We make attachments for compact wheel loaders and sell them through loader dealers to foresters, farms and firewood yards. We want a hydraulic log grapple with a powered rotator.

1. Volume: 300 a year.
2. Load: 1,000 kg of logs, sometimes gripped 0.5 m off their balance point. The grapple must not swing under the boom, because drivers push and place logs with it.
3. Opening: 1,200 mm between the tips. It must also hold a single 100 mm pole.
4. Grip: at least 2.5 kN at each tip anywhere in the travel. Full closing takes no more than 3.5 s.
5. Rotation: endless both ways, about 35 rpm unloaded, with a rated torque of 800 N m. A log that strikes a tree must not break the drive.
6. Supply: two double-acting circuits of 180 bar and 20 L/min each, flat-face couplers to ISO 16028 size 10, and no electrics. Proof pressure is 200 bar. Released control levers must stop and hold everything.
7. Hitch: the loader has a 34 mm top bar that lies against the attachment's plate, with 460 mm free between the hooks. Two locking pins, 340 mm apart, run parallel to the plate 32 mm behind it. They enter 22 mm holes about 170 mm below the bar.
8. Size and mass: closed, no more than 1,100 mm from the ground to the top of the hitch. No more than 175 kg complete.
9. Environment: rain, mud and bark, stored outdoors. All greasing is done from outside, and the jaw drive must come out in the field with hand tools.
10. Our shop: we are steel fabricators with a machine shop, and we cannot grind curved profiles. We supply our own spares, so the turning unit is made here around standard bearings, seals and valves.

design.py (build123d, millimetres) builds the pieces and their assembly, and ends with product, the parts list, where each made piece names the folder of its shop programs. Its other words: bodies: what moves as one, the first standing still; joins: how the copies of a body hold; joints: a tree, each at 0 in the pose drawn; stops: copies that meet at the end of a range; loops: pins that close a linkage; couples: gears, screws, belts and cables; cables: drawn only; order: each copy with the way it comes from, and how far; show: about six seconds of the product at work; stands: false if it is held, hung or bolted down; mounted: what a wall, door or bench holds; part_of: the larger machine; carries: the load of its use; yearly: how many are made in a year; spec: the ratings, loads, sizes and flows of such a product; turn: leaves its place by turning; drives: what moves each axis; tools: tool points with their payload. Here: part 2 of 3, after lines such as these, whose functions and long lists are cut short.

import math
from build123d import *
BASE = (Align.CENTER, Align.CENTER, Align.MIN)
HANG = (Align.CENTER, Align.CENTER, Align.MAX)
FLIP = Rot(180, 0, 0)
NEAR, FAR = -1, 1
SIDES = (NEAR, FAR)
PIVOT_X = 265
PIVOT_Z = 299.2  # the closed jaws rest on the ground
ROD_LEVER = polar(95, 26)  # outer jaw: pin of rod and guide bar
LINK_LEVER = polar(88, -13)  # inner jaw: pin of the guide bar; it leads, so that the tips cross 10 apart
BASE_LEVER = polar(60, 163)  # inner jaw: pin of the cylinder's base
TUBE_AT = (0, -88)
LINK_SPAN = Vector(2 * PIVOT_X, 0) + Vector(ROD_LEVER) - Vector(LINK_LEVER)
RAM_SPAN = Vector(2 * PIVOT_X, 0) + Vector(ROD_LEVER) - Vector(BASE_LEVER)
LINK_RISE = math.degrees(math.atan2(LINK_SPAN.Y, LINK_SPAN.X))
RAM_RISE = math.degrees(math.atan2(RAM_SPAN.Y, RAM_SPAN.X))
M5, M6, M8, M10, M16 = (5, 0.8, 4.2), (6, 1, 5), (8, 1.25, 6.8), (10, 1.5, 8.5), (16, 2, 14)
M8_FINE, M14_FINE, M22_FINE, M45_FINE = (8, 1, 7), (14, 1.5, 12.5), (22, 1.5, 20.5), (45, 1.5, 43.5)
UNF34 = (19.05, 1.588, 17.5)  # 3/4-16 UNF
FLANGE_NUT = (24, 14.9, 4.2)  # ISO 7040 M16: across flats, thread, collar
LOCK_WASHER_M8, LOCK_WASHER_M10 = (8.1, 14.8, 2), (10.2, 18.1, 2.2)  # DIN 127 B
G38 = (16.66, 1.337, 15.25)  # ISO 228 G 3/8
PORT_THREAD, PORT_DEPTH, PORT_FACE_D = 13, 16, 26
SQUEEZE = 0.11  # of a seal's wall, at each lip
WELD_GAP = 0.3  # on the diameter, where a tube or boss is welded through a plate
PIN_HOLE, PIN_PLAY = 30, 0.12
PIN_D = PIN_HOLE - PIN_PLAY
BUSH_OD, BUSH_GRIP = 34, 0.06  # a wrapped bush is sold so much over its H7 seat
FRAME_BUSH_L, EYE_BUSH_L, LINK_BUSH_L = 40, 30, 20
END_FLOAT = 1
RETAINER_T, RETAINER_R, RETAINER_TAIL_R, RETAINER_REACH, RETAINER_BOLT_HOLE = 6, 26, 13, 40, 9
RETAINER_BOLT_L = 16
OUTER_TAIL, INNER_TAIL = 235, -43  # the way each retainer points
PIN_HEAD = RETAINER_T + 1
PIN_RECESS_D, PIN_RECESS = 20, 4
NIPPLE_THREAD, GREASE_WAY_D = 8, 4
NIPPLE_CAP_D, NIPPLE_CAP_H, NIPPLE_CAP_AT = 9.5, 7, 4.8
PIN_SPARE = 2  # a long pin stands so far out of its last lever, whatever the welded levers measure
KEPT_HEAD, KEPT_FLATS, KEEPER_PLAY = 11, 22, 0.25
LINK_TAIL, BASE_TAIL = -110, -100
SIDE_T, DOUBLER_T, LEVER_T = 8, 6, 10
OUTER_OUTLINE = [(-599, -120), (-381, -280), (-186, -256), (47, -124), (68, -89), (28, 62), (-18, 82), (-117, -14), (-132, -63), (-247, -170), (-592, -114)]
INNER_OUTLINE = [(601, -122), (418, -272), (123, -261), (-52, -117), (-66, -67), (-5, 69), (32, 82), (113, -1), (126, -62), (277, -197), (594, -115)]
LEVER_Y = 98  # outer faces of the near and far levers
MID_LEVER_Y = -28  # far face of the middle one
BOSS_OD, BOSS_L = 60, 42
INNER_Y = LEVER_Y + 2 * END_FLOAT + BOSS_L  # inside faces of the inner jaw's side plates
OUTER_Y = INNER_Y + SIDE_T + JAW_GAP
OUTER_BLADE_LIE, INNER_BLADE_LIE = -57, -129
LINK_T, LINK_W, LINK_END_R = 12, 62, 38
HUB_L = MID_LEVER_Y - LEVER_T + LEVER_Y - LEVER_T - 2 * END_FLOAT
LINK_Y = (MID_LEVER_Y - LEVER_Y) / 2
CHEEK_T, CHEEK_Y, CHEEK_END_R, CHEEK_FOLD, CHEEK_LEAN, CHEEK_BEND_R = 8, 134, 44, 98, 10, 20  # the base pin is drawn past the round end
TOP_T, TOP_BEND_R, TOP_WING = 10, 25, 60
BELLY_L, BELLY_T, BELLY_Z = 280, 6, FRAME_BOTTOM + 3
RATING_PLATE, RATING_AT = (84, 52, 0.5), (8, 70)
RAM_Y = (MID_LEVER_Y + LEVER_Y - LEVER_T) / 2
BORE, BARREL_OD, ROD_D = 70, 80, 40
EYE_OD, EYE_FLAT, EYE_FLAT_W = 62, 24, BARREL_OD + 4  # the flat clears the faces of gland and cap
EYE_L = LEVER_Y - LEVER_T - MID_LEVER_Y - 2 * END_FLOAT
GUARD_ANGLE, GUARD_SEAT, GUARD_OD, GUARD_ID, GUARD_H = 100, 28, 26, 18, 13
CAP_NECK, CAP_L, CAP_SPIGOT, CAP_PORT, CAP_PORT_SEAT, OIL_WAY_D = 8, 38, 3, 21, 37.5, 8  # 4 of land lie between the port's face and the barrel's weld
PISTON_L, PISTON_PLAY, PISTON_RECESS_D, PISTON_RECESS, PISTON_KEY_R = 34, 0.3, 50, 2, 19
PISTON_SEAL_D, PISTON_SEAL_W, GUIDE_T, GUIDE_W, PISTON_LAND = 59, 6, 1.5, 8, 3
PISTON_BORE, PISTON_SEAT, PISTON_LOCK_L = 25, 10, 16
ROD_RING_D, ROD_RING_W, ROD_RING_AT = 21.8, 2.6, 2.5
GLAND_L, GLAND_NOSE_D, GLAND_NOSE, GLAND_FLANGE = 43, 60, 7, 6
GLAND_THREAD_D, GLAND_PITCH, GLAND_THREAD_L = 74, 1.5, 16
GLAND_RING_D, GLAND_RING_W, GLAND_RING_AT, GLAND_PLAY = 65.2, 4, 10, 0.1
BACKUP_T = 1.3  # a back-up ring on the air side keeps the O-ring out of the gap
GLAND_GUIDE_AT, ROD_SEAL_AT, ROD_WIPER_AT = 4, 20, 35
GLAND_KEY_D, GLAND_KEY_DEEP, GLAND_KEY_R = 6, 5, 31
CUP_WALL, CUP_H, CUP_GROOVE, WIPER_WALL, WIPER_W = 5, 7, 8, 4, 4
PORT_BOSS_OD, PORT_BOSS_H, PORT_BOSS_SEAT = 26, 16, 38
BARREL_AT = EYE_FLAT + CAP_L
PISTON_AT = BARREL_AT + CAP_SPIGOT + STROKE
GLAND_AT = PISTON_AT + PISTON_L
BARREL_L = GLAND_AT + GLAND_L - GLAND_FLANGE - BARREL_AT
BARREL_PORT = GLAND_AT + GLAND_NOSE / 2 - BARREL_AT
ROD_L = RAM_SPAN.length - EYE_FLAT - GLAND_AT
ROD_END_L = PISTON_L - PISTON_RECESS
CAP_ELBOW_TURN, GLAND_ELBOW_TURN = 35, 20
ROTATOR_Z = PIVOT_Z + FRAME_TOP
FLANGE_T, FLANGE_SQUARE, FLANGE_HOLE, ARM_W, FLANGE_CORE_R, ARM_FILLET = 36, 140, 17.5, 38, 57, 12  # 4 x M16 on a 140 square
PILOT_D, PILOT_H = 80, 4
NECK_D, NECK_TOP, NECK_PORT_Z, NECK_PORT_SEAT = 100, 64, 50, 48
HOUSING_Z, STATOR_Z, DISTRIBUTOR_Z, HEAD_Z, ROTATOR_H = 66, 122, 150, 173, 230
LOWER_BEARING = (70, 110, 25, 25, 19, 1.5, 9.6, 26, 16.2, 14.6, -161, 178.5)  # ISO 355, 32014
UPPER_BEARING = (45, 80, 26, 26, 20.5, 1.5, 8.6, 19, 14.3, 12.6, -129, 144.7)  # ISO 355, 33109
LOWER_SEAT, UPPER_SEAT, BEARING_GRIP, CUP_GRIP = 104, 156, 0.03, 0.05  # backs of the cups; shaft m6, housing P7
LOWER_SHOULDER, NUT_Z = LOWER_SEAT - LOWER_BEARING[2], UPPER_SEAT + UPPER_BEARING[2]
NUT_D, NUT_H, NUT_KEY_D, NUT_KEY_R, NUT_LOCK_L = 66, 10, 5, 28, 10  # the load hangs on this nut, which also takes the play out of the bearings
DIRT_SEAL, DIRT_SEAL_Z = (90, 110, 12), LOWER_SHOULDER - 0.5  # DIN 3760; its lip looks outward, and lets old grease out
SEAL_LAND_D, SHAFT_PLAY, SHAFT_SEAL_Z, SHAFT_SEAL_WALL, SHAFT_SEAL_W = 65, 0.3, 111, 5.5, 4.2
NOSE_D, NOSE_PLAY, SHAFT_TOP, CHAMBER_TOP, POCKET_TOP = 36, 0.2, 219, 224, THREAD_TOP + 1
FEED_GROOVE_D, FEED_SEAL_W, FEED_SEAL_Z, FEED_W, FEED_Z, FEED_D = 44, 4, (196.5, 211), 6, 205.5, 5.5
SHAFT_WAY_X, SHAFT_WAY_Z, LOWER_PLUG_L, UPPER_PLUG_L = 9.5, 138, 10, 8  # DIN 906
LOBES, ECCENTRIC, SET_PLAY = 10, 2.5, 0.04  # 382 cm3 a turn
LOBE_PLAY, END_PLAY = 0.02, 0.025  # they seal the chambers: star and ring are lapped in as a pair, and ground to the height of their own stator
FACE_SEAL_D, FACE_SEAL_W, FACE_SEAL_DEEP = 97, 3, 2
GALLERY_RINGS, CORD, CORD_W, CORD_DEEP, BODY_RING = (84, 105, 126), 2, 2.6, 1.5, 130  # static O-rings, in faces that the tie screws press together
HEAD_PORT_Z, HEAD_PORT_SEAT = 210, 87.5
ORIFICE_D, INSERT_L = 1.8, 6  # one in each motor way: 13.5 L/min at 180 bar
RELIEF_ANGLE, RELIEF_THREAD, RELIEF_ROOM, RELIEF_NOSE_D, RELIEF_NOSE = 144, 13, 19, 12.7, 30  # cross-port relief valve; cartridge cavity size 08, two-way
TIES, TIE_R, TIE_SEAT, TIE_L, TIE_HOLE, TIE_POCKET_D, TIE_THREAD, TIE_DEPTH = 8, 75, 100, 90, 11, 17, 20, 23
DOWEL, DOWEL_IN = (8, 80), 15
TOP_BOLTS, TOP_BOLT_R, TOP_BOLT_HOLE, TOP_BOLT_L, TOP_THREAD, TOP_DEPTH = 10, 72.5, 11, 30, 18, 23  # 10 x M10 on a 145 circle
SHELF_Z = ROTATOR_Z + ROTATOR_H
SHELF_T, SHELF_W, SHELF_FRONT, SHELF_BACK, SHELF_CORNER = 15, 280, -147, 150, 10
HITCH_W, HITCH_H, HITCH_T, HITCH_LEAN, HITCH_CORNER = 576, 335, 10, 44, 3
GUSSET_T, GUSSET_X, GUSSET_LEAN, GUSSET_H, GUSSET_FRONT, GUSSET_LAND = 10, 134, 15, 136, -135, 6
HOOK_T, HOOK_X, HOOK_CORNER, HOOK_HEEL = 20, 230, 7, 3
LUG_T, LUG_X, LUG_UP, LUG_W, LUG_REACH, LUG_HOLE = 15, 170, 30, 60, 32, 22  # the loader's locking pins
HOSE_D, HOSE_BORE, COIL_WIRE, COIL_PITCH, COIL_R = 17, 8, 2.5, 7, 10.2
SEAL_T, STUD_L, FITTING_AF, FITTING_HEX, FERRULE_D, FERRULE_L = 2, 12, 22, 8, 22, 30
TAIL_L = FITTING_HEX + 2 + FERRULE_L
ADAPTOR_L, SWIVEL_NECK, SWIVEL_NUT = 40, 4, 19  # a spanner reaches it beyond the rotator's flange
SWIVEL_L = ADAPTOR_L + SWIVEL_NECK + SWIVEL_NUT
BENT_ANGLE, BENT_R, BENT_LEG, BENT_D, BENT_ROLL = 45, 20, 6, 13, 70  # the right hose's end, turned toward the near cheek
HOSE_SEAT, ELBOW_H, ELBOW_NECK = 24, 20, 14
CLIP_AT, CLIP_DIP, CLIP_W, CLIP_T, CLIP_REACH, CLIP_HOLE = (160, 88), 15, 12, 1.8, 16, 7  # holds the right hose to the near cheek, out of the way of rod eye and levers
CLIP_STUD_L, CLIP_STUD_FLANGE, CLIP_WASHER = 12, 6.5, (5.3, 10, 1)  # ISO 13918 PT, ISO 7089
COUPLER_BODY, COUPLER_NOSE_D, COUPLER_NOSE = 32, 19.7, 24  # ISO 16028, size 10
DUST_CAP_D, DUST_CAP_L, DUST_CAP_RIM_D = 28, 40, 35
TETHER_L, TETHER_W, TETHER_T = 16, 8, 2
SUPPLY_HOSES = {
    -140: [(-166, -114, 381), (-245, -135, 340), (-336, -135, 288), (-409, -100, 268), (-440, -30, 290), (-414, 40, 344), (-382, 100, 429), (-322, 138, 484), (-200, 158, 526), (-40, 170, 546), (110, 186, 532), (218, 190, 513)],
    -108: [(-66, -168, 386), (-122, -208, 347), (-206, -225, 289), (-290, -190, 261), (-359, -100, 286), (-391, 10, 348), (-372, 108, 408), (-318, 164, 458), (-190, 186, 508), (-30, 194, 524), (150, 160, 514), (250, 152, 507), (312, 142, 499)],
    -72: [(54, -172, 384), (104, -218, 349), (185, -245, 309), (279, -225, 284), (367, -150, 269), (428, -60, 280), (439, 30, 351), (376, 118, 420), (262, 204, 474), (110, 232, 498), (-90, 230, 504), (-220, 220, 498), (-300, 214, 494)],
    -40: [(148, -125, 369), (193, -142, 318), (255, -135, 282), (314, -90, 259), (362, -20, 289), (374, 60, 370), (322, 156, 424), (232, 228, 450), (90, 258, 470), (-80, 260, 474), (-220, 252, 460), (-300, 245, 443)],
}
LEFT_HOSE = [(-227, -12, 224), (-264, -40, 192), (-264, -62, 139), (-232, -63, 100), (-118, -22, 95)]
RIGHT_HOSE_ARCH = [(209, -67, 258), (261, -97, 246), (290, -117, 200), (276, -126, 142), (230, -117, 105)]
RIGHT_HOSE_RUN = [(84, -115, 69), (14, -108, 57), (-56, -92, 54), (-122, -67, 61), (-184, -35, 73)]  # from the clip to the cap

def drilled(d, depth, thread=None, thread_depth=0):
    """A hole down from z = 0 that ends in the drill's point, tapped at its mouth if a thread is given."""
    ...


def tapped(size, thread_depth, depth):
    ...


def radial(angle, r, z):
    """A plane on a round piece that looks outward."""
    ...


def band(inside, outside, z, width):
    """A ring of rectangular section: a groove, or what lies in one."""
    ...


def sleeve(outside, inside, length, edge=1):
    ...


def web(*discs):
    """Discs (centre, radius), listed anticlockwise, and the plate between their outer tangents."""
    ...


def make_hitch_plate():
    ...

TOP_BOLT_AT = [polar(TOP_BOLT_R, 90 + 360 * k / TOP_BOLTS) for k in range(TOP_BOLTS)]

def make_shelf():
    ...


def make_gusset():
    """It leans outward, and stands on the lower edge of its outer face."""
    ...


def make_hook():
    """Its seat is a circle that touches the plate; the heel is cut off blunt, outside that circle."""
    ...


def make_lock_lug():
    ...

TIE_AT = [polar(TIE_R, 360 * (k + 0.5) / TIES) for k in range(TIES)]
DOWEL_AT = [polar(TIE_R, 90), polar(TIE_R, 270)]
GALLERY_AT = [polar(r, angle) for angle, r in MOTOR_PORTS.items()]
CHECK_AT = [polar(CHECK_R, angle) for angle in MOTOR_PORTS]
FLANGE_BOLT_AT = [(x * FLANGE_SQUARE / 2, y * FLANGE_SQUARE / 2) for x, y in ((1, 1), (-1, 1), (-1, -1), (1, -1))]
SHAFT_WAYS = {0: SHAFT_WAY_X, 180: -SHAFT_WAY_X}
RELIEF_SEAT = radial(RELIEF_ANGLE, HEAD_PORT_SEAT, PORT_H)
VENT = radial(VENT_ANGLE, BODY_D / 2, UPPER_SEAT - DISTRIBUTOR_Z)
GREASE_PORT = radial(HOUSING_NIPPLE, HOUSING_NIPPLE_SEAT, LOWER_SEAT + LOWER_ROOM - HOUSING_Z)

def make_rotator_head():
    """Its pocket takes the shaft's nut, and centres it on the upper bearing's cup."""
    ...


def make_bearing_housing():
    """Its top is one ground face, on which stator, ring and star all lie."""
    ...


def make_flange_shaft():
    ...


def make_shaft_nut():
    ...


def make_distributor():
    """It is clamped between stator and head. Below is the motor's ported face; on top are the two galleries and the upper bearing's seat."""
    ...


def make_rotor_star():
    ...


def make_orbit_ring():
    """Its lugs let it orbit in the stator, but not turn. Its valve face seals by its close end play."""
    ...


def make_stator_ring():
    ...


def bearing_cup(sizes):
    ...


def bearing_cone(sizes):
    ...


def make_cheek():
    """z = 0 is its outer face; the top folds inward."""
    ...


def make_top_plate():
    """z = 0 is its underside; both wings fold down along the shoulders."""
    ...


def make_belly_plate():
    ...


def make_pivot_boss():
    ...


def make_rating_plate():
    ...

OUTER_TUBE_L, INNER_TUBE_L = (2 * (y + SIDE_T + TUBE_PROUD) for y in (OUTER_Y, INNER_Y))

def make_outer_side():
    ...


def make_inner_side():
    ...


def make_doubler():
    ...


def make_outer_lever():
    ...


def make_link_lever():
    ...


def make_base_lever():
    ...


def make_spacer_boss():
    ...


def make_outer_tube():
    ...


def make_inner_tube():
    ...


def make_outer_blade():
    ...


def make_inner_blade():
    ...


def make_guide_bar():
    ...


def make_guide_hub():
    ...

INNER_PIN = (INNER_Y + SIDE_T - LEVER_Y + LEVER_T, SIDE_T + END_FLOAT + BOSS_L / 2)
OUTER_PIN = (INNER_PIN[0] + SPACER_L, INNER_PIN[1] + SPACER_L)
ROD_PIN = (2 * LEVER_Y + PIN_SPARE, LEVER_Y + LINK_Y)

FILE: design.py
LINK_PIN = (LEVER_Y + MID_LEVER_Y + PIN_SPARE, LEVER_Y + LINK_Y)
BASE_PIN = (LEVER_Y - MID_LEVER_Y + LEVER_T + PIN_SPARE, None)
KEEPER_SLOT = RETAINER_T + 2 * KEEPER_PLAY


def pin(length, grease, kept=False):
    """Its head is welded into a retainer and has a recess for the nipple; or it has two flats for a keeper."""
    head, recess = (KEPT_HEAD, 0) if kept else (PIN_HEAD, PIN_RECESS)
    with BuildPart() as piece:
        with Locations((0, 0, head)):
            Cylinder(PIN_D / 2, length + head, align=HANG)
            chamfer(piece.edges().filter_by(GeomType.CIRCLE), 1)
            if recess:
                Cylinder(PIN_RECESS_D / 2, recess, align=HANG, mode=Mode.SUBTRACT)
        if kept:
            with Locations(*[(0, side * (KEPT_FLATS + PIN_D) / 2, RETAINER_T / 2) for side in SIDES]):
                Box(PIN_D, PIN_D, KEEPER_SLOT, mode=Mode.SUBTRACT)
        if grease:
            with Locations((0, 0, head - recess)):
                add(tapped(M8_FINE, NIPPLE_THREAD, grease + head), mode=Mode.SUBTRACT)
            with Locations(radial(0, PIN_D / 2, -grease)):
                add(drilled(GREASE_WAY_D, PIN_D / 2), mode=Mode.SUBTRACT)
    return piece.part


def make_inner_pivot_pin():
    return pin(*INNER_PIN)


def make_outer_pivot_pin():
    return pin(*OUTER_PIN)


def make_rod_pin():
    return pin(*ROD_PIN)


def make_link_pin():
    return pin(*LINK_PIN, kept=True)


def make_base_pin():
    return pin(*BASE_PIN, kept=True)


def teardrop():
    with BuildSketch() as outline:
        add(web(((0, 0), RETAINER_R), ((RETAINER_REACH, 0), RETAINER_TAIL_R)))
        with Locations((RETAINER_REACH, 0)):
            Circle(RETAINER_BOLT_HOLE / 2, mode=Mode.SUBTRACT)
    return outline.sketch


def make_retainer():
    with BuildPart() as retainer:
        with BuildSketch():
            add(teardrop())
            Circle((PIN_D + WELD_GAP) / 2, mode=Mode.SUBTRACT)
        extrude(amount=RETAINER_T)
    return retainer.part


def make_keeper():
    with BuildPart() as keeper:
        with BuildSketch():
            add(teardrop())
            with Locations((PIN_HOLE / 2 + 1, 0)):
                RectangleRounded(2 * RETAINER_R, KEPT_FLATS + 2 * KEEPER_PLAY, 4, align=(Align.MAX, Align.CENTER), mode=Mode.SUBTRACT)
        extrude(amount=RETAINER_T)
    return keeper.part


# ---- Cylinder

def make_eye():
    with BuildPart() as eye:
        with Locations((0, 0, -EYE_L / 2)):
            add(sleeve(EYE_OD, BUSH_OD, EYE_L))
        with Locations(radial(0, EYE_FLAT, 0)):  # the rod or the cap is welded here
            Box(EYE_FLAT_W, EYE_OD, EYE_OD, align=BASE, mode=Mode.SUBTRACT)
        with Locations(radial(GUARD_ANGLE, GUARD_SEAT, 0)):
            Box(GUARD_OD + 4, EYE_OD, EYE_OD, align=BASE, mode=Mode.SUBTRACT)
            add(tapped(M8_FINE, NIPPLE_THREAD, GUARD_SEAT), mode=Mode.SUBTRACT)
    return eye.part


def make_grease_guard():
    return sleeve(GUARD_OD, GUARD_ID, GUARD_H, 0.5)


def make_cylinder_cap():
    r, spigot = BARREL_OD / 2, (BORE - NOSE_PLAY) / 2
    with BuildPart() as cap:
        with BuildSketch(Plane.XZ):
            Polygon((0, 0), (ROD_D / 2 - 2, 0), (ROD_D / 2, 2), (ROD_D / 2, CAP_NECK), (r - 1, CAP_NECK), (r, CAP_NECK + 1), (r, CAP_L - 1), (r - 1, CAP_L),
                    (spigot, CAP_L), (spigot, CAP_L + CAP_SPIGOT - 1), (spigot - 1, CAP_L + CAP_SPIGOT), (0, CAP_L + CAP_SPIGOT), align=None)
        revolve(axis=Axis.Z)
        with Locations((0, 0, CAP_L + CAP_SPIGOT)):
            add(drilled(OIL_WAY_D + 2, CAP_L + CAP_SPIGOT - CAP_PORT + OIL_WAY_D / 2), mode=Mode.SUBTRACT)
        with Locations(radial(90, CAP_PORT_SEAT, CAP_PORT)):
            Cylinder(PORT_FACE_D / 2 - 1, r, align=BASE, mode=Mode.SUBTRACT)
            add(tapped(G38, PORT_THREAD, PORT_DEPTH), mode=Mode.SUBTRACT)
            add(drilled(OIL_WAY_D, CAP_PORT_SEAT), mode=Mode.SUBTRACT)
    return cap.part


def make_barrel():
    r, bore, thread, step = BARREL_OD / 2, BORE / 2, GLAND_THREAD_D / 2, BARREL_L - GLAND_THREAD_L - 2
    with BuildPart() as barrel:
        with BuildSketch(Plane.XZ):  # a weld bevel at the cap; a cone behind the thread leads the seals in
            Polygon((bore, 0), (r - 3, 0), (r, 3), (r, BARREL_L - 0.5), (r - 0.5, BARREL_L), (thread, BARREL_L), (thread, step + 2), (thread - GLAND_PITCH / 2, step + 2),
                    (thread - GLAND_PITCH / 2, step), (bore, step - 2.5), align=None)
        revolve(axis=Axis.Z)
        with Locations(radial(90, PORT_BOSS_SEAT, BARREL_PORT)):
            Cylinder(PORT_BOSS_OD / 2 + WELD_GAP / 2, r, align=BASE, mode=Mode.SUBTRACT)
            add(drilled(OIL_WAY_D, OIL_WAY_D), mode=Mode.SUBTRACT)
    return barrel.part


def make_port_boss():
    with BuildPart() as boss:
        Cylinder(PORT_BOSS_OD / 2, PORT_BOSS_H, align=BASE)
        chamfer(boss.edges().filter_by(GeomType.CIRCLE), 0.5)
        with Locations((0, 0, PORT_BOSS_H)):
            add(tapped(G38, PORT_THREAD, PORT_BOSS_H + 1), mode=Mode.SUBTRACT)
    return boss.part


def make_gland():
    r, nose, spigot, thread, bore = BARREL_OD / 2, GLAND_NOSE_D / 2, (BORE - GLAND_PLAY) / 2, GLAND_THREAD_D / 2, (ROD_D + SHAFT_PLAY) / 2
    flange = GLAND_L - GLAND_FLANGE
    start = flange - GLAND_THREAD_L + 1
    with BuildPart() as gland:
        with BuildSketch(Plane.XZ):
            Polygon((bore + 0.5, 0), (nose - 1, 0), (nose, 1), (nose, GLAND_NOSE), (spigot - 0.5, GLAND_NOSE), (spigot, GLAND_NOSE + 1), (spigot, start), (thread - 1, start), (thread, start + 1),
                    (thread, flange), (r, flange), (r, GLAND_L - 1), (r - 1, GLAND_L), (bore + 0.5, GLAND_L), (bore, GLAND_L - 0.5), (bore, 0.5), align=None)
        revolve(axis=Axis.Z)
        add(band(GLAND_THREAD_D - 2 * GLAND_PITCH, BARREL_OD, flange - 2 * GLAND_PITCH, 2 * GLAND_PITCH), mode=Mode.SUBTRACT)  # thread relief
        add(band(GLAND_RING_D, BARREL_OD, GLAND_RING_AT, GLAND_RING_W + BACKUP_T), mode=Mode.SUBTRACT)
        for wall, z, width in ((GUIDE_T, GLAND_GUIDE_AT, GUIDE_W), (CUP_WALL, ROD_SEAL_AT, CUP_GROOVE), (WIPER_WALL, ROD_WIPER_AT, WIPER_W)):
            add(band(ROD_D, ROD_D + 2 * wall, z, width), mode=Mode.SUBTRACT)
        with Locations((GLAND_KEY_R, 0, GLAND_L), (-GLAND_KEY_R, 0, GLAND_L)):  # for a pin spanner
            add(drilled(GLAND_KEY_D, GLAND_KEY_DEEP), mode=Mode.SUBTRACT)
    return gland.part


PISTON_GUIDE_AT = (PISTON_LAND, PISTON_L - PISTON_LAND - GUIDE_W)
PISTON_SEAL_AT = (PISTON_L - PISTON_SEAL_W) / 2
PISTON_LOCK = radial(0, BORE / 2 - GUIDE_T, PISTON_LAND + GUIDE_W / 2)
PISTON_KEYS = [Plane(origin=(0, side * PISTON_KEY_R, PISTON_RECESS), z_dir=(0, 0, -1)) for side in SIDES]


def make_piston():
    r, recess, seat, thread = (BORE - PISTON_PLAY) / 2, PISTON_RECESS_D / 2, PISTON_BORE / 2, M22_FINE[0] / 2
    with BuildPart() as piston:
        with BuildSketch(Plane.XZ):  # a recess lets the oil under it; then the thread, and the seat of the rod's O-ring
            Polygon((thread, PISTON_RECESS), (recess, PISTON_RECESS), (recess, 0), (r - 0.5, 0), (r, 0.5), (r, PISTON_L - 0.5), (r - 0.5, PISTON_L), (seat + 0.5, PISTON_L), (seat, PISTON_L - 1),
                    (seat, PISTON_L - PISTON_SEAT), (thread, PISTON_L - PISTON_SEAT), align=None)
        revolve(axis=Axis.Z)
        with Locations(*PISTON_KEYS):  # for a pin spanner
            add(drilled(GLAND_KEY_D, GLAND_KEY_DEEP), mode=Mode.SUBTRACT)
        with Locations(PISTON_LOCK):  # a set screw under the first guide ring locks the thread
            Cylinder(M6[0] / 2, PISTON_LOCK.origin.X - thread + 1, align=HANG, mode=Mode.SUBTRACT)
        for z in PISTON_GUIDE_AT:
            add(band(BORE - 2 * GUIDE_T, BARREL_OD, z, GUIDE_W), mode=Mode.SUBTRACT)
        add(band(PISTON_SEAL_D, BARREL_OD, PISTON_SEAL_AT, PISTON_SEAL_W), mode=Mode.SUBTRACT)
    return piston.part


def make_piston_rod():
    """z = 0 is the shoulder that the piston bears on."""
    r, end, seat, step = ROD_D / 2, M22_FINE[0] / 2, (PISTON_BORE - SET_PLAY) / 2, 2 * M22_FINE[1] - PISTON_SEAT
    with BuildPart() as rod:
        with BuildSketch(Plane.XZ):
            Polygon((0, -ROD_END_L), (end - 1, -ROD_END_L), (end, 1 - ROD_END_L), (end, step), (seat - 0.5, step), (seat, step + 0.5), (seat, 0), (r - 1.5, 0), (r, 4), (r, ROD_L - 4), (r - 4, ROD_L), (0, ROD_L), align=None)
        revolve(axis=Axis.Z)
        add(band(ROD_RING_D, ROD_D, -ROD_RING_AT - ROD_RING_W, ROD_RING_W), mode=Mode.SUBTRACT)
    return rod.part


# ---- Bought parts

def hexagon(flats, z, height):
    with BuildPart() as block:
        with BuildSketch(Plane.XY.offset(z)):
            RegularPolygon(flats / 2, 6, major_radius=False)
        extrude(amount=height)
        with BuildSketch(Plane.XZ):
            Polygon((0, z), (flats / 2 - 0.1, z), (0.6 * flats, z + 0.06 * flats), (0.6 * flats, z + height - 0.06 * flats), (flats / 2 - 0.1, z + height), (0, z + height), align=None)
        revolve(axis=Axis.Z, mode=Mode.INTERSECT)
    return block.part


def hexagon_bolt(d, length, flats, head):
    with BuildPart() as bolt:
        Cylinder(d / 2, length, align=HANG)
        chamfer(bolt.edges().group_by(Axis.Z)[0], 0.6)
        add(hexagon(flats, 0, head))
    return bolt.part


def socket_screw(d, length, head, key):
    with BuildPart() as screw:
        Cylinder(d / 2, length, align=HANG)
        chamfer(screw.edges().group_by(Axis.Z)[0], 0.6)
        Cylinder(head / 2, d, align=BASE)
        chamfer(screw.edges().group_by(Axis.Z)[-1], d / 10)
        with BuildSketch(Plane.XY.offset(d)):
            RegularPolygon(key / 2, 6, major_radius=False)
        extrude(amount=-0.55 * d, mode=Mode.SUBTRACT)
    return screw.part


def nut(d, flats, height, collar=0):
    with BuildPart() as piece:
        add(hexagon(flats, 0, height))
        if collar:
            with Locations((0, 0, height)):
                Cone(0.47 * flats, 0.4 * flats, collar, align=BASE)
        Cylinder(d / 2, 4 * height, mode=Mode.SUBTRACT)
    return piece.part


def dowel(d, length):
    with BuildPart() as piece:
        Cylinder(d / 2, length, align=BASE)
        chamfer(piece.edges().filter_by(GeomType.CIRCLE), d / 10)
    return piece.part


def lock_washer(inside, outside, thickness):
    with BuildPart() as washer:
        add(band(inside, outside, 0, thickness))
        with Locations(Location((outside / 2, 0, thickness / 2), (30, 0, 0))):
            Box(outside / 2, 0.5, 4 * thickness, mode=Mode.SUBTRACT)
    return washer.part


def grub(d, length, key):
    """A set screw or a pipe plug."""
    with BuildPart() as plug:
        Cylinder(d / 2, length, align=HANG)
        chamfer(plug.edges().group_by(Axis.Z)[0], 0.6)
        with BuildSketch():
            RegularPolygon(key / 2, 6, major_radius=False)
        extrude(amount=-0.4 * length, mode=Mode.SUBTRACT)
    return plug.part


def make_orifice():
    with BuildPart() as screw:
        add(grub(M5[0], INSERT_L, 2.5))
        Cylinder(ORIFICE_D / 2, INSERT_L, align=HANG, mode=Mode.SUBTRACT)
    return screw.part


def make_relief_valve():
    """z = 0 is the face under its hexagon; nose and hexagon carry their own seals."""
    with BuildPart() as valve:
        Cylinder(UNF34[0] / 2, RELIEF_THREAD - 3, align=HANG)
        chamfer(valve.edges().group_by(Axis.Z)[0], 1)
        Cylinder((RELIEF_NOSE_D - SET_PLAY) / 2, RELIEF_NOSE - 2, align=HANG)
        chamfer(valve.edges().group_by(Axis.Z)[0], 0.6)
        Cylinder(FITTING_AF / 2 - 2, 3 * FITTING_HEX, align=BASE)
        chamfer(valve.edges().group_by(Axis.Z)[-1], 1)
        add(hexagon(FITTING_AF, 0, FITTING_HEX))
    return valve.part


def o_ring(bore, cord):
    with BuildPart() as ring:
        Torus((bore + cord) / 2, cord / 2)
    return ring.part


def u_cup(shaft):
    """As fitted; its lips open toward +z and press on shaft and groove."""
    r, w, h = shaft / 2, CUP_WALL, CUP_H
    section = [(0.5, 0.55), (0.3, 1), (0.12, 1), (-SQUEEZE, 0.82), (0.05, 0.4), (0.02, 0.06), (0.07, 0), (0.93, 0), (0.98, 0.06), (0.95, 0.4), (1 + SQUEEZE, 0.82), (0.88, 1), (0.7, 1)]
    with BuildPart() as seal:
        with BuildSketch(Plane.XZ) as half:
            Polygon(*[(r + across * w, along * h) for across, along in section], align=None)
            fillet(half.vertices().sort_by(lambda v: abs(v.X - r - w / 2) + abs(v.Y - 0.55 * h))[0], 0.1 * w)
        revolve(axis=Axis.Z)
    return seal.part


def guide_ring(inside, outside):
    with BuildPart() as ring:
        add(band(inside, outside, 0.1, GUIDE_W - 0.2))
        Box(outside, 2, 4 * GUIDE_W, align=(Align.MIN, Align.CENTER, Align.CENTER), mode=Mode.SUBTRACT)
    return ring.part


def make_backup_ring():
    """It fills the groove's depth, and is cut on the slant, so that it opens over the gland's spigot."""
    with BuildPart() as ring:
        add(band(GLAND_RING_D, BORE, 0, BACKUP_T))
        with Locations(Location((BORE / 2, 0, BACKUP_T / 2), (60, 0, 0))):
            Box(BORE / 2, 0.1, 8 * BACKUP_T, mode=Mode.SUBTRACT)
    return ring.part


def lip_ring(shaft, wall, width):
    """A wiper or a rotary seal that fills its groove, with a ridge on the shaft."""
    r = shaft / 2
    with BuildPart() as seal:
        with BuildSketch(Plane.XZ):
            Polygon((r + 1, 0.2), (r + wall - 1, 0.2), (r + (1 + SQUEEZE) * wall, width / 2), (r + wall - 1, width - 0.2), (r + 1, width - 0.2), (r - SQUEEZE * wall, width / 2), align=None)
        revolve(axis=Axis.Z)
    return seal.part


def make_face_seal():
    """It fills its groove, with a ridge on each face."""
    r, ridge = FACE_SEAL_D / 2, SQUEEZE * FACE_SEAL_DEEP
    section = [(0.1, 0.4), (FACE_SEAL_W / 2, -ridge), (FACE_SEAL_W - 0.1, 0.4)]
    with BuildPart() as seal:
        with BuildSketch(Plane.XZ):
            Polygon(*[(r + x, z) for x, z in section], *[(r + x, FACE_SEAL_DEEP - z) for x, z in section[::-1]], align=None)
        revolve(axis=Axis.Z)
    return seal.part


def make_dirt_seal():
    """As it sits on the shaft; its open side is toward +z."""
    shaft, outside, w = DIRT_SEAL
    r, wall = shaft / 2, (outside - shaft) / 2
    case = [(0.93, 0), (1, 0.1), (1, 0.9), (0.93, 1), (0.76, 1), (0.72, 0.95), (0.72, 0.28)]
    lip = [(0.3, 0.28), (0.25, 0.42), (0.3, 0.56), (0.3, 0.76), (0.36, 0.8), (0.36, 0.88), (0.3, 0.95), (0.23, 0.95), (0, 0.72), (0.2, 0.28), (0.22, 0)]
    with BuildPart() as seal:
        with BuildSketch(Plane.XZ):
            Polygon(*[(r + across * wall, along * w) for across, along in case], *[(r + across * w, along * w) for across, along in lip], align=None)
            with Locations((r + 0.34 * w, 0.66 * w)):  # garter spring
                Circle(0.07 * w)
        revolve(axis=Axis.Z)
    return seal.part


def make_grease_nipple():
    stud, collar = 5.5, 3
    with BuildPart() as nipple:
        Cylinder(M8_FINE[0] / 2, stud, align=HANG)
        chamfer(nipple.edges().group_by(Axis.Z)[0], 0.6)
        with BuildSketch():
            RegularPolygon(4.5, 6, major_radius=False, rotation=30)
        extrude(amount=collar)
        with BuildSketch(Plane.XZ):
            Polygon(*[(r, collar + z) for r, z in ((0, 0), (3, 0), (2.45, 1.4), (2.45, 2.8), (3.25, 3.8), (3.25, 4.9), (1.6, 7.5), (0, 7.5))], align=None)
        revolve(axis=Axis.Z)
        with Locations((0, 0, collar + 7.5)):
            Cylinder(1, 1, mode=Mode.SUBTRACT)
            with Locations((0, 0, -0.9)):
                Sphere(0.9)
        with Locations((0, 0, -stud)):
            Cylinder(1.25, stud + collar, align=BASE, mode=Mode.SUBTRACT)
    return nipple.part


def make_nipple_cap():
    with BuildPart() as cap:
        Cylinder(NIPPLE_CAP_D / 2, NIPPLE_CAP_H, align=BASE)
        fillet(cap.edges().group_by(Axis.Z)[-1], 2)
        Cylinder(3.1, NIPPLE_CAP_H - 1.2, align=BASE, mode=Mode.SUBTRACT)
    return cap.part


def ferrule():
    """The crimped sleeve of a hose end, on its neck."""
    r = FERRULE_D / 2
    with BuildPart() as grip:
        with BuildSketch(Plane.XZ):
            Polygon((0, 0), (r - 3, 0), (r - 3, 2), (r - 1, 2), (r, 3), (r, FERRULE_L + 1), (r - 1, FERRULE_L + 2), (HOSE_D / 2, FERRULE_L + 2), (HOSE_D / 2, FERRULE_L + 2 - HOSE_SEAT), (0, FERRULE_L + 2 - HOSE_SEAT), align=None)
        revolve(axis=Axis.Z)
    return grip.part


def make_hose_tail():
    with BuildPart() as tail:
        Cylinder(G38[0] / 2, STUD_L, align=HANG)
        chamfer(tail.edges().group_by(Axis.Z)[0], 0.8)
        add(hexagon(FITTING_AF, 0, FITTING_HEX))
        with Locations((0, 0, FITTING_HEX)):
            add(ferrule())
        Cylinder(HOSE_BORE / 2, 4 * TAIL_L, mode=Mode.SUBTRACT)
    return tail.part


def adaptor():
    """A long stud adaptor, and the hose's swivel nut on it."""
    with BuildPart() as end:
        Cylinder(G38[0] / 2, STUD_L, align=HANG)
        chamfer(end.edges().group_by(Axis.Z)[0], 0.8)
        Cylinder(G38[0] / 2, ADAPTOR_L + SWIVEL_NECK, align=BASE)
        add(hexagon(FITTING_AF, 0, ADAPTOR_L))
        add(hexagon(FITTING_AF, ADAPTOR_L + SWIVEL_NECK, SWIVEL_NUT))
        Cylinder(HOSE_BORE / 2, 4 * SWIVEL_L, mode=Mode.SUBTRACT)
    return end.part


def make_swivel_end():
    with BuildPart() as end:
        with Locations((0, 0, SWIVEL_L)):
            add(ferrule())
        Cylinder(HOSE_BORE / 2, 4 * SWIVEL_L, mode=Mode.SUBTRACT)
        add(adaptor())
    return end.part


BENT_TIP = Pos(BENT_R, 0, SWIVEL_L + BENT_LEG) * Rot(0, BENT_ANGLE, 0) * Pos(-BENT_R, 0, BENT_LEG)  # where its ferrule begins


def make_bent_end():
    with BuildPart() as end:
        with Locations(BENT_TIP):
            add(ferrule())
            Cylinder(HOSE_BORE / 2, 4 * FERRULE_L, mode=Mode.SUBTRACT)
        with BuildLine(Plane.XZ) as path:
            leg = Line((0, SWIVEL_L), (0, SWIVEL_L + BENT_LEG))
            bend = JernArc(leg @ 1, leg % 1, BENT_R, -BENT_ANGLE)
            Line(bend @ 1, bend @ 1 + (bend % 1) * BENT_LEG)
        with BuildSketch(Plane.XY.offset(SWIVEL_L)):
            Circle(BENT_D / 2)
            Circle(HOSE_BORE / 2, mode=Mode.SUBTRACT)
        sweep(path=path.wire())
        add(adaptor())
    return end.part


def make_hose_clip():
    """z = 0 is the underside of its legs, and the stud stands on the origin; the hose runs along y."""
    r = HOSE_D / 2 + CLIP_T
    with BuildPart() as clip:
        with BuildSketch():
            Circle(CLIP_W / 2)
            Rectangle(CLIP_REACH, CLIP_W, align=(Align.MAX, Align.CENTER))
            Circle(CLIP_HOLE / 2, mode=Mode.SUBTRACT)
        extrude(amount=CLIP_T)
        with Locations(Pos(-CLIP_REACH, 0, r) * Rot(90, 0, 0)):
            Cylinder(r, CLIP_W)
            Cylinder(HOSE_D / 2, CLIP_W, mode=Mode.SUBTRACT)
    return clip.part


def make_clip_stud():
    with BuildPart() as stud:
        Cylinder(M5[0] / 2, CLIP_STUD_L, align=BASE)
        chamfer(stud.edges().group_by(Axis.Z)[-1], 0.5)
        Cylinder(CLIP_STUD_FLANGE / 2, 1, align=BASE)
    return stud.part


def make_hose_elbow():
    with BuildPart() as elbow:
        Cylinder(G38[0] / 2, STUD_L, align=HANG)
        chamfer(elbow.edges().group_by(Axis.Z)[0], 0.8)
        add(hexagon(FITTING_AF, 0, FITTING_HEX))
        with Locations((0, 0, FITTING_HEX)):
            Box(18, 18, ELBOW_H - FITTING_HEX + 8, align=BASE)
        fillet(elbow.edges().group_by(Axis.Z)[-1], 4)
        with Locations(radial(0, 0, ELBOW_H)):
            Cylinder(7, ELBOW_NECK, align=BASE)
            with Locations((0, 0, ELBOW_NECK)):
                add(ferrule())
            Cylinder(HOSE_BORE / 2 - 0.5, 2 * TAIL_L, align=BASE, mode=Mode.SUBTRACT)
        with Locations((0, 0, ELBOW_H + HOSE_BORE / 2)):
            Cylinder(HOSE_BORE / 2, 2 * TAIL_L, align=HANG, mode=Mode.SUBTRACT)
    return elbow.part


def make_quick_coupler():
    """z = 0 is where the hose enters."""
    with BuildPart() as coupler:
        with Locations(Pos(0, 0, FERRULE_L + 2) * Rot(180, 0, 0)):
            add(ferrule())
        add(hexagon(FITTING_AF, FERRULE_L + 2, COUPLER_BODY / 2))
        add(hexagon(FITTING_AF + 2, FERRULE_L + 2 + COUPLER_BODY / 2, COUPLER_BODY / 2))
        with Locations((0, 0, FERRULE_L + 2 + COUPLER_BODY)):
            Cylinder(COUPLER_NOSE_D / 2, COUPLER_NOSE, align=BASE)
        chamfer(coupler.edges().group_by(Axis.Z)[-1], 1)
        Cylinder(HOSE_BORE / 2, FERRULE_L + COUPLER_BODY, align=BASE, mode=Mode.SUBTRACT)
    return coupler.part

def make_dust_cap():
    r, bore = DUST_CAP_D / 2, COUPLER_NOSE_D / 2 - 0.3
    with BuildPart() as cap:
        with BuildSketch(Plane.XZ):
            Polygon((bore + 1, 0), (r - 1, 0), (r, 2), (r, DUST_CAP_L - 6), (DUST_CAP_RIM_D / 2, DUST_CAP_L - 3), (DUST_CAP_RIM_D / 2, DUST_CAP_L), (0, DUST_CAP_L),
                    (0, COUPLER_NOSE), (bore, COUPLER_NOSE), (bore, 1), align=None)
        revolve(axis=Axis.Z)
        add(band(DUST_CAP_D, DUST_CAP_RIM_D, -TETHER_L, TETHER_T))  # the tether: an eye round the coupler, and a strap to it
        with BuildSketch(Plane.XZ):
            Polygon((r + 0.5, 1 - TETHER_L), (r + 0.5 + TETHER_T, 1 - TETHER_L), (r + 0.5 + TETHER_T, 4), (r - 1, 8), (r - 1, 4), (r + 0.5, 2), align=None)
        extrude(amount=TETHER_W / 2, both=True)
    return cap.part


# ---- Places

OUTER, INNER = Pos(PIVOT_X, 0, PIVOT_Z), Pos(-PIVOT_X, 0, PIVOT_Z)
FRAME, ROTATOR = Pos(0, 0, PIVOT_Z), Pos(0, 0, ROTATOR_Z)


def facing(side, y, at=(0, 0), angle=0):
    """A piece at the point (x, z) of a jaw, its z toward that side, its x at that angle as seen from the front."""
    return Pos(at[0], y, at[1]) * Rot(-90 * side, 0, 0) * Rot(0, 0, -side * angle)


def upright(side, inside, thickness):
    """A plate that keeps its outline as seen from the front, with its inside face that far to that side."""
    return facing(NEAR, inside + thickness if side == FAR else -inside)


def up(z, at=(0, 0)):
    return ROTATOR * Pos(*at, z)


HITCH = Pos(0, SHELF_BACK, SHELF_Z) * Rot(90 + HITCH_LEAN, 0, 0) * Pos(0, 0, -HITCH_T)  # z = 0 is the plate's back
GUSSETS = [Pos(side * GUSSET_X, 0, SHELF_Z + SHELF_T) * Rot(0, side * GUSSET_LEAN, 0) * Pos(-GUSSET_T * (side == FAR), 0, 0) * Plane.YZ.location for side in SIDES]
HOOKS = [HITCH * Plane(origin=(x, HITCH_H, 0), x_dir=(0, -1, 0), z_dir=(1, 0, 0)).location for x in (-HOOK_X - HOOK_T, HOOK_X)]
LUGS = [HITCH * Pos(side * LUG_X, LUG_UP, 0) * Rot(-90, 0, 0) for side in SIDES]
LEVERS = [facing(NEAR, y) for y in (LEVER_T - LEVER_Y, MID_LEVER_Y, LEVER_Y)]
LINK = INNER * facing(NEAR, LINK_Y, LINK_LEVER, LINK_RISE)
HUBS = [LINK * Pos(x, 0, 0) for x in (0, LINK_SPAN.length)]
RAM = INNER * facing(NEAR, RAM_Y, BASE_LEVER, RAM_RISE)  # x along the cylinder, y up
EYES = [RAM, RAM * Pos(RAM_SPAN.length, 0, 0) * Rot(0, 180, 0)]
GUARDS = [eye * radial(GUARD_ANGLE, GUARD_SEAT, 0).location for eye in EYES]


def along(x):
    return RAM * Pos(x, 0, 0) * Rot(0, 90, 0)


PISTON_SCREW = along(PISTON_AT) * radial(0, M22_FINE[0] / 2 + PISTON_LOCK_L, PISTON_LOCK.origin.Z).location
PORT_BOSS = RAM * Pos(BARREL_AT + BARREL_PORT, PORT_BOSS_SEAT, 0) * Rot(-90, 0, 0)
RAM_PORTS = [RAM * Pos(EYE_FLAT + CAP_PORT, CAP_PORT_SEAT, 0) * Rot(-90, 0, 0) * Rot(0, 0, -CAP_ELBOW_TURN), PORT_BOSS * Pos(0, 0, PORT_BOSS_H) * Rot(0, 0, 180 + GLAND_ELBOW_TURN)]
HEAD_PORTS = [ROTATOR * radial(angle, HEAD_PORT_SEAT, HEAD_PORT_Z).location for angle in SUPPLY_HOSES]
NECK_PORTS = [ROTATOR * radial(angle, NECK_PORT_SEAT, NECK_PORT_Z).location for angle in SHAFT_WAYS]
ON_SEAL = Pos(0, 0, SEAL_T)
BENT_END = NECK_PORTS[0] * ON_SEAL * Rot(0, 0, BENT_ROLL)
ORBIT = up(STATOR_Z + END_PLAY / 2, (-ECCENTRIC, 0))
RELIEF_VALVE, VENT_PLUG, ROTATOR_NIPPLE = up(HEAD_Z) * RELIEF_SEAT.location, up(DISTRIBUTOR_Z) * VENT.location * Pos(0, 0, -0.5), up(HOUSING_Z) * GREASE_PORT.location
NUT_SCREW = ROTATOR * radial(0, M45_FINE[0] / 2 + NUT_LOCK_L, NUT_Z + NUT_H / 2).location
CLIP = FRAME * facing(FAR, CHEEK_T - CHEEK_Y, CLIP_AT, CLIP_DIP - 90) * Pos(CLIP_REACH, 0, 0)
BOSSES = [jaw * facing(side, side * (LEVER_Y + END_FLOAT)) for jaw in (INNER, OUTER) for side in SIDES]
INNER_PINS = [INNER * facing(side, side * (INNER_Y + SIDE_T), angle=INNER_TAIL) for side in SIDES]
OUTER_PINS = [OUTER * facing(side, side * (OUTER_Y + SIDE_T), angle=OUTER_TAIL) for side in SIDES]
ROD_PIN_AT = OUTER * facing(NEAR, -LEVER_Y, ROD_LEVER, OUTER_TAIL)
RETAINED = [*INNER_PINS, *OUTER_PINS, ROD_PIN_AT]
KEPT = LINK_PIN_AT, BASE_PIN_AT = INNER * facing(NEAR, -LEVER_Y, LINK_LEVER, LINK_TAIL), INNER * facing(NEAR, MID_LEVER_Y - LEVER_T, BASE_LEVER, BASE_TAIL)


def spot(place, *point):
    return (place * Pos(*point)).position


def way(place, *direction):
    return spot(place, *direction) - place.position


def hose_line(start, heading, points, end=None, end_heading=None):
    """A hose's centre line, from its fitting through points over the pivots."""
    through = [start, *(Vector(x, y, z + PIVOT_Z) for x, y, z in points), *([end] if end else [])]
    return Edge.make_spline(through, [heading, end_heading or (through[-1] - through[-2]).normalized()], scale=False)


SUPPLY_LINES = [hose_line(spot(port, 0, 0, SEAL_T + TAIL_L), way(port, 0, 0, 1), points) for port, points in zip(HEAD_PORTS, SUPPLY_HOSES.values())]
CAP_MOUTH, GLAND_MOUTH = ((spot(elbow, ELBOW_NECK + FERRULE_L + 2, 0, SEAL_T + ELBOW_H), way(elbow, -1, 0, 0)) for elbow in RAM_PORTS)
THROUGH_CLIP = spot(CLIP, -CLIP_REACH, 0, HOSE_D / 2 + CLIP_T), way(CLIP, 0, 1, 0)
RIGHT_LINES = [hose_line(spot(BENT_END * BENT_TIP, 0, 0, FERRULE_L + 2), way(BENT_END * BENT_TIP, 0, 0, 1), RIGHT_HOSE_ARCH, *THROUGH_CLIP), hose_line(*THROUGH_CLIP, RIGHT_HOSE_RUN, *CAP_MOUTH)]
LEFT_LINES = [hose_line(spot(NECK_PORTS[1], 0, 0, SEAL_T + SWIVEL_L + FERRULE_L + 2), way(NECK_PORTS[1], 0, 0, 1), LEFT_HOSE, *GLAND_MOUTH)]
COUPLERS = [Plane(origin=line @ 1, x_dir=(line % 1).cross((line % 1).cross(Vector(0, 0, 1))), z_dir=line % 1).location for line in SUPPLY_LINES]
DUST_CAPS = [place * Pos(0, 0, FERRULE_L + 2 + COUPLER_BODY) for place in COUPLERS]


def supply_hose(line):
    """As it hangs, with each end seated in its ferrule; a pair of tangent arcs follows each span of its centre line."""
    count = round(line.length / 60)
    stations = [(line @ (k / count), line % (k / count)) for k in range(count + 1)]
    with BuildPart() as piece:
        with BuildLine() as path:
            seat = Line(line @ 0 - (line % 0) * HOSE_SEAT, line @ 0)
            for (start, leave), (end, arrive) in zip(stations, stations[1:]):
                span, turn = end - start, 2 * (1 - leave.dot(arrive))
                reach = (math.sqrt(span.dot(leave + arrive) ** 2 + turn * span.dot(span)) - span.dot(leave + arrive)) / turn
                knee = (start + end + (leave - arrive) * reach) / 2
                TangentArc(start, knee, tangent=leave)
                TangentArc(knee, end, tangent=(end - arrive * reach) - knee)
            Line(line @ 1, line @ 1 + (line % 1) * HOSE_SEAT)
        with BuildSketch(Plane(origin=seat @ 0, z_dir=seat % 0)):
            Circle(HOSE_D / 2)
            Circle(HOSE_BORE / 2, mode=Mode.SUBTRACT)
        sweep(path=path.wire())
    return piece.part


def jaw_length(lines):
    return round(sum(line.length for line in lines) + 2 * HOSE_SEAT, -1)


def jaw_hose(lines, held):
    """It stays with the frame up to that share of its last span; the rest flexes as the cylinder floats."""
    through = [["frame", lines[0] @ 0 - (lines[0] % 0) * HOSE_SEAT, lines[0] % 0], ["frame", lines[0] @ 0, lines[0] % 0]]
    for line in lines:
        share = held if line is lines[-1] else 1
        count = round(share * line.length / 60)
        through += [["frame", line @ (share * k / count), line % (share * k / count)] for k in range(1, count + 1)]
    end, ahead = lines[-1] @ 1, lines[-1] % 1
    return {"d": HOSE_D, "finish": "black rubber", "through": [*through, ["barrel", end, ahead], ["barrel", end + ahead * HOSE_SEAT, ahead]]}


def coil_guard(line):
    """The wire that is wound round a supply hose, by quarter turns."""
    through, out, bare = [], Vector(0, 0, 1), 20
    for k in range(int(4 * (line.length - bare - 8) / COIL_PITCH)):
        share = (bare + k * COIL_PITCH / 4) / line.length
        ahead = line % share
        out = ahead.cross(out).normalized()
        through.append(["hitch", line @ share + out * COIL_R, (ahead.cross(out) * 2 * math.pi * COIL_R + ahead * COIL_PITCH).normalized()])
    return {"d": COIL_WIRE, "finish": "zinc steel", "through": through}


if __name__ == "__main__":
    gusset, hook, lock_lug, cheek, pivot_boss = make_gusset(), make_hook(), make_lock_lug(), make_cheek(), make_pivot_boss()
    outer_side, inner_side, doubler, spacer_boss = make_outer_side(), make_inner_side(), make_doubler(), make_spacer_boss()
    outer_lever, base_lever, guide_hub, eye, grease_guard = make_outer_lever(), make_base_lever(), make_guide_hub(), make_eye(), make_grease_guard()
    inner_pin, outer_pin, retainer, nipple_cap = make_inner_pivot_pin(), make_outer_pivot_pin(), make_retainer(), make_nipple_cap()
    frame_bush, eye_bush, link_bush = (sleeve(BUSH_OD + BUSH_GRIP, PIN_HOLE, length, 0.4) for length in (FRAME_BUSH_L, EYE_BUSH_L, LINK_BUSH_L))
    top_bolt, retainer_bolt = hexagon_bolt(M10[0], TOP_BOLT_L, 16, 6.4), hexagon_bolt(M8[0], RETAINER_BOLT_L, 13, 5.3)
    top_washer, retainer_washer, keeper = lock_washer(*LOCK_WASHER_M10), lock_washer(*LOCK_WASHER_M8), make_keeper()
    tie_screw, flange_bolt, flange_nut, flange_washer = socket_screw(M10[0], TIE_L, 16, 8), socket_screw(M16[0], 75, 24, 14), nut(M16[0], *FLANGE_NUT), band(17, 30, 0, 3)
    body_dowel, body_ring, way_plug = dowel(*DOWEL), o_ring(BODY_RING, CORD), grub(M14_FINE[0], LOWER_PLUG_L, 7)
    orifice, check_valve = make_orifice(), grub(M8_FINE[0], INSERT_L, 3)
    feed_seal, piston_guide = lip_ring(NOSE_D, (FEED_GROOVE_D - NOSE_D) / 2, FEED_SEAL_W), guide_ring(BORE - 2 * GUIDE_T, BORE - SET_PLAY)
    nipple, bonded_seal = make_grease_nipple(), band(17.3, 23.8, 0, SEAL_T)
    hose_tail, hose_elbow, coupler, dust_cap = make_hose_tail(), make_hose_elbow(), make_quick_coupler(), make_dust_cap()
    assembly = Compound(children=[
        HITCH * make_hitch_plate(),  # Hitch plate-1
        Pos(0, 0, SHELF_Z) * make_shelf(),  # Shelf-1
        *[place * gusset for place in GUSSETS],  # Gusset
        *[place * hook for place in HOOKS],  # Hook
        *[place * lock_lug for place in LUGS],  # Lock lug
        *[up(ROTATOR_H + SHELF_T, at) * top_washer for at in TOP_BOLT_AT],  # Top washer
        *[up(ROTATOR_H + SHELF_T + LOCK_WASHER_M10[2], at) * top_bolt for at in TOP_BOLT_AT],  # Top bolt
        up(HEAD_Z) * make_rotator_head(),  # Rotator head-1
        *[up(HEAD_Z + 0.5, at) * FLIP * orifice for at in GALLERY_AT],  # Orifice
        *[up(POCKET_TOP, at) * FLIP * check_valve for at in CHECK_AT],  # Check valve
        RELIEF_VALVE * make_relief_valve(),  # Relief valve-1
        up(DISTRIBUTOR_Z) * make_distributor(),  # Distributor-1
        VENT_PLUG * grub(M6[0], INSERT_L, 3),  # Vent plug-1
        up(HEAD_Z - CORD_DEEP / 2) * o_ring(GALLERY_RINGS[0], CORD),  # Inner gallery ring-1
        up(HEAD_Z - CORD_DEEP / 2) * o_ring(GALLERY_RINGS[1], CORD),  # Middle gallery ring-1
        up(HEAD_Z - CORD_DEEP / 2) * o_ring(GALLERY_RINGS[2], CORD),  # Outer gallery ring-1
        up(STATOR_Z) * make_stator_ring(),  # Stator ring-1
        up(HOUSING_Z) * make_bearing_housing(),  # Bearing housing-1
        up(STATOR_Z + END_PLAY / 2) * make_rotor_star(),  # Rotor star-1
        ORBIT * make_orbit_ring(),  # Orbit ring-1
        ORBIT * make_face_seal(),  # Face seal-1
        *[up(z) * body_ring for z in (STATOR_Z - CORD_DEEP / 2, DISTRIBUTOR_Z + CORD_DEEP / 2)],  # Stator O-ring
        *[up(STATOR_Z - DOWEL_IN, at) * body_dowel for at in DOWEL_AT],  # Stator dowel
        *[up(TIE_SEAT, at) * FLIP * tie_screw for at in TIE_AT],  # Tie screw
        *[up(z) * feed_seal for z in FEED_SEAL_Z],  # Feed-through seal
        up(SHAFT_SEAL_Z) * lip_ring(SEAL_LAND_D, SHAFT_SEAL_WALL, SHAFT_SEAL_W),  # Shaft seal-1
        up(DIRT_SEAL_Z) * FLIP * make_dirt_seal(),  # Dirt seal-1
        up(LOWER_SEAT) * FLIP * bearing_cup(LOWER_BEARING),  # Lower bearing cup-1
        up(LOWER_SEAT) * FLIP * bearing_cone(LOWER_BEARING),  # Lower bearing cone-1
        up(UPPER_SEAT) * bearing_cup(UPPER_BEARING),  # Upper bearing cup-1
        up(UPPER_SEAT) * bearing_cone(UPPER_BEARING),  # Upper bearing cone-1
        ROTATOR * make_flange_shaft(),  # Flange shaft-1
        up(NUT_Z) * make_shaft_nut(),  # Shaft nut-1
        NUT_SCREW * grub(M5[0], NUT_LOCK_L, 2.5),  # Nut set screw-1
        *[up(-PILOT_H, (x, 0)) * FLIP * way_plug for x in SHAFT_WAYS.values()],  # Lower plug
        up(SHAFT_TOP, (SHAFT_WAY_X, 0)) * grub(M8_FINE[0], UPPER_PLUG_L, 4),  # Upper plug-1
        *[up(FLANGE_T, at) * flange_bolt for at in FLANGE_BOLT_AT],  # Flange bolt
        *[up(-TOP_T, at) * FLIP * flange_washer for at in FLANGE_BOLT_AT],  # Flange washer
        *[up(-TOP_T - 3, at) * FLIP * flange_nut for at in FLANGE_BOLT_AT],  # Flange nut
        *[FRAME * Rot(0, 0, turn) * facing(NEAR, CHEEK_Y) * cheek for turn in (180, 0)],  # Cheek
        up(-TOP_T) * make_top_plate(),  # Top plate-1
        FRAME * Pos(0, 0, BELLY_Z) * make_belly_plate(),  # Belly plate-1
        *[place * pivot_boss for place in BOSSES],  # Pivot boss
        *[place * Pos(0, 0, (BOSS_L - FRAME_BUSH_L) / 2) * frame_bush for place in BOSSES],  # Frame bush
        FRAME * facing(NEAR, -CHEEK_Y, RATING_AT) * make_rating_plate(),  # Rating plate-1
        *[OUTER * upright(side, OUTER_Y, SIDE_T) * outer_side for side in SIDES],  # Outer side
        *[OUTER * upright(side, OUTER_Y + SIDE_T, DOUBLER_T) * doubler for side in SIDES],  # Doubler
        *[OUTER * facing(side, side * INNER_Y) * spacer_boss for side in SIDES],  # Spacer boss
        *[OUTER * place * outer_lever for place in LEVERS],  # Outer lever
        OUTER * facing(NEAR, OUTER_TUBE_L / 2, TUBE_AT) * make_outer_tube(),  # Outer tube-1
        OUTER * facing(NEAR, 0, OUTER_OUTLINE[0], OUTER_BLADE_LIE) * Rot(-90, 0, 0) * make_outer_blade(),  # Outer blade-1
        *[INNER * upright(side, INNER_Y, SIDE_T) * inner_side for side in SIDES],  # Inner side
        INNER * LEVERS[0] * make_link_lever(),  # Link lever-1
        *[INNER * place * base_lever for place in LEVERS[1:]],  # Base lever
        INNER * facing(NEAR, INNER_TUBE_L / 2, TUBE_AT) * make_inner_tube(),  # Inner tube-1
        INNER * facing(NEAR, 0, INNER_OUTLINE[0], INNER_BLADE_LIE) * Rot(90, 0, 0) * make_inner_blade(),  # Inner blade-1
        LINK * Pos(0, 0, -LINK_T / 2) * make_guide_bar(),  # Guide bar-1
        *[place * Pos(0, 0, -HUB_L / 2) * guide_hub for place in HUBS],  # Guide hub
        *[place * Pos(0, 0, z) * link_bush for place in HUBS for z in (HUB_L / 2 - 1 - LINK_BUSH_L, 1 - HUB_L / 2)],  # Link bush
        *[place * inner_pin for place in INNER_PINS],  # Inner pivot pin
        *[place * outer_pin for place in OUTER_PINS],  # Outer pivot pin
        ROD_PIN_AT * make_rod_pin(),  # Rod pin-1
        LINK_PIN_AT * make_link_pin(),  # Link pin-1
        BASE_PIN_AT * make_base_pin(),  # Base pin-1
        *[place * retainer for place in RETAINED],  # Retainer
        *[place * keeper for place in KEPT],  # Keeper
        *[place * Pos(RETAINER_REACH, 0, RETAINER_T) * retainer_washer for place in (*RETAINED, *KEPT)],  # Retainer washer
        *[place * Pos(RETAINER_REACH, 0, RETAINER_T + LOCK_WASHER_M8[2]) * retainer_bolt for place in (*RETAINED, *KEPT)],  # Retainer bolt
        *[place * Pos(0, 0, PIN_HEAD - PIN_RECESS) * nipple for place in RETAINED],  # Grease nipple
        LINK_PIN_AT * Pos(0, 0, KEPT_HEAD) * nipple,  # Grease nipple
        *[place * nipple for place in (*GUARDS, ROTATOR_NIPPLE)],  # Grease nipple
        *[place * Pos(0, 0, PIN_HEAD - PIN_RECESS + NIPPLE_CAP_AT) * nipple_cap for place in RETAINED],  # Nipple cap
        *[place * eye for place in EYES],  # Eye
        *[place * grease_guard for place in GUARDS],  # Grease guard
        *[place * Pos(0, 0, z) * eye_bush for place in EYES for z in (EYE_L / 2 - 1 - EYE_BUSH_L, 1 - EYE_L / 2)],  # Eye bush
        along(EYE_FLAT) * make_cylinder_cap(),  # Cylinder cap-1
        along(BARREL_AT) * make_barrel(),  # Barrel-1
        PORT_BOSS * make_port_boss(),  # Port boss-1
        along(GLAND_AT) * make_gland(),  # Gland-1
        along(GLAND_AT + GLAND_RING_AT + GLAND_RING_W / 2) * o_ring(65, 3),  # Gland O-ring-1
        along(GLAND_AT + GLAND_RING_AT + GLAND_RING_W) * make_backup_ring(),  # Gland back-up ring-1
        along(GLAND_AT + GLAND_GUIDE_AT) * guide_ring(ROD_D + SET_PLAY, ROD_D + 2 * GUIDE_T),  # Rod guide ring-1
        along(GLAND_AT + ROD_SEAL_AT + CUP_GROOVE) * FLIP * u_cup(ROD_D),  # Rod seal-1
        along(GLAND_AT + ROD_WIPER_AT) * lip_ring(ROD_D, WIPER_WALL, WIPER_W),  # Rod wiper-1
        along(GLAND_AT) * make_piston_rod(),  # Piston rod-1
        along(PISTON_AT) * make_piston(),  # Piston-1
        along(PISTON_AT + PISTON_SEAL_AT) * lip_ring(PISTON_SEAL_D, (BORE - PISTON_SEAL_D) / 2, PISTON_SEAL_W),  # Piston seal-1
        *[along(PISTON_AT + z) * piston_guide for z in PISTON_GUIDE_AT],  # Piston guide ring
        along(GLAND_AT - ROD_RING_AT - ROD_RING_W / 2) * o_ring(21.5, 2),  # Piston O-ring-1
        PISTON_SCREW * grub(M6[0], PISTON_LOCK_L, 3),  # Piston set screw-1
        *[place * bonded_seal for place in (*HEAD_PORTS, *NECK_PORTS, *RAM_PORTS)],  # Bonded seal
        *[place * ON_SEAL * hose_tail for place in HEAD_PORTS],  # Hose tail
        BENT_END * make_bent_end(),  # Bent swivel end-1
        NECK_PORTS[1] * ON_SEAL * make_swivel_end(),  # Swivel end-1
        CLIP * make_clip_stud(),  # Clip stud-1
        CLIP * make_hose_clip(),  # Hose clip-1
        CLIP * Pos(0, 0, CLIP_T) * band(*CLIP_WASHER[:2], 0, CLIP_WASHER[2]),  # Clip washer-1
        CLIP * Pos(0, 0, CLIP_T + CLIP_WASHER[2]) * nut(M5[0], 8, 4.7, 1.5),  # Clip nut-1
        *[place * ON_SEAL * hose_elbow for place in RAM_PORTS],  # Hose elbow
        supply_hose(SUPPLY_LINES[0]),  # Turn left hose-1
        supply_hose(SUPPLY_LINES[1]),  # Close hose-1
        supply_hose(SUPPLY_LINES[2]),  # Open hose-1
        supply_hose(SUPPLY_LINES[3]),  # Turn right hose-1
        *[place * coupler for place in COUPLERS],  # Quick coupler
        *[place * dust_cap for place in DUST_CAPS[0::2]],  # Red dust cap
        *[place * dust_cap for place in DUST_CAPS[1::2]],  # Blue dust cap
    ])


def copies(name, *numbers):
    return [f"{name}-{n}" for n in numbers]


def every(name, count):
    return copies(name, *range(1, count + 1))


def made(names, material, finish, **more):
    return {name: {"folder": name.lower().replace(" ", "_"), "material": material, "finish": finish, **more} for name in names.split(", ")}


def bought(name, sold_as, material=None, finish=None, **more):
    return {name: {"bought": sold_as, **({"material": material} if material else {}), **({"finish": finish} if finish else {}), **more}}


def thread(male, size, start, end):
    return {"threads": [{"male": male, "d": size[0], "pitch": size[1], "from": [0, 0, start], "to": [0, 0, end]}]}


def put(names, direction, travel):
    return {"put": [names] if isinstance(names, str) else names, "from": direction, "travel": travel}


def first(name):
    return {"put": [name]}


def group(name, *steps):
    return {"group": name, "steps": list(steps)}


def welded(piece, *others):
    return [[piece, other, "weld"] for other in others]


S355, WEAR, IRON, ALLOY = "structural steel S355", "wear steel 450 HB", "ductile iron", "alloy steel 42CrMo4"
GREEN, BLACK, ZINC, BRIGHT = "#62b846 paint", "#232325 paint", "zinc steel", "bright steel"
HOSES = ("Turn left hose", "Close hose", "Open hose", "Turn right hose")
CAPS = ("Red dust cap-1", "Blue dust cap-1", "Red dust cap-2", "Blue dust cap-2")
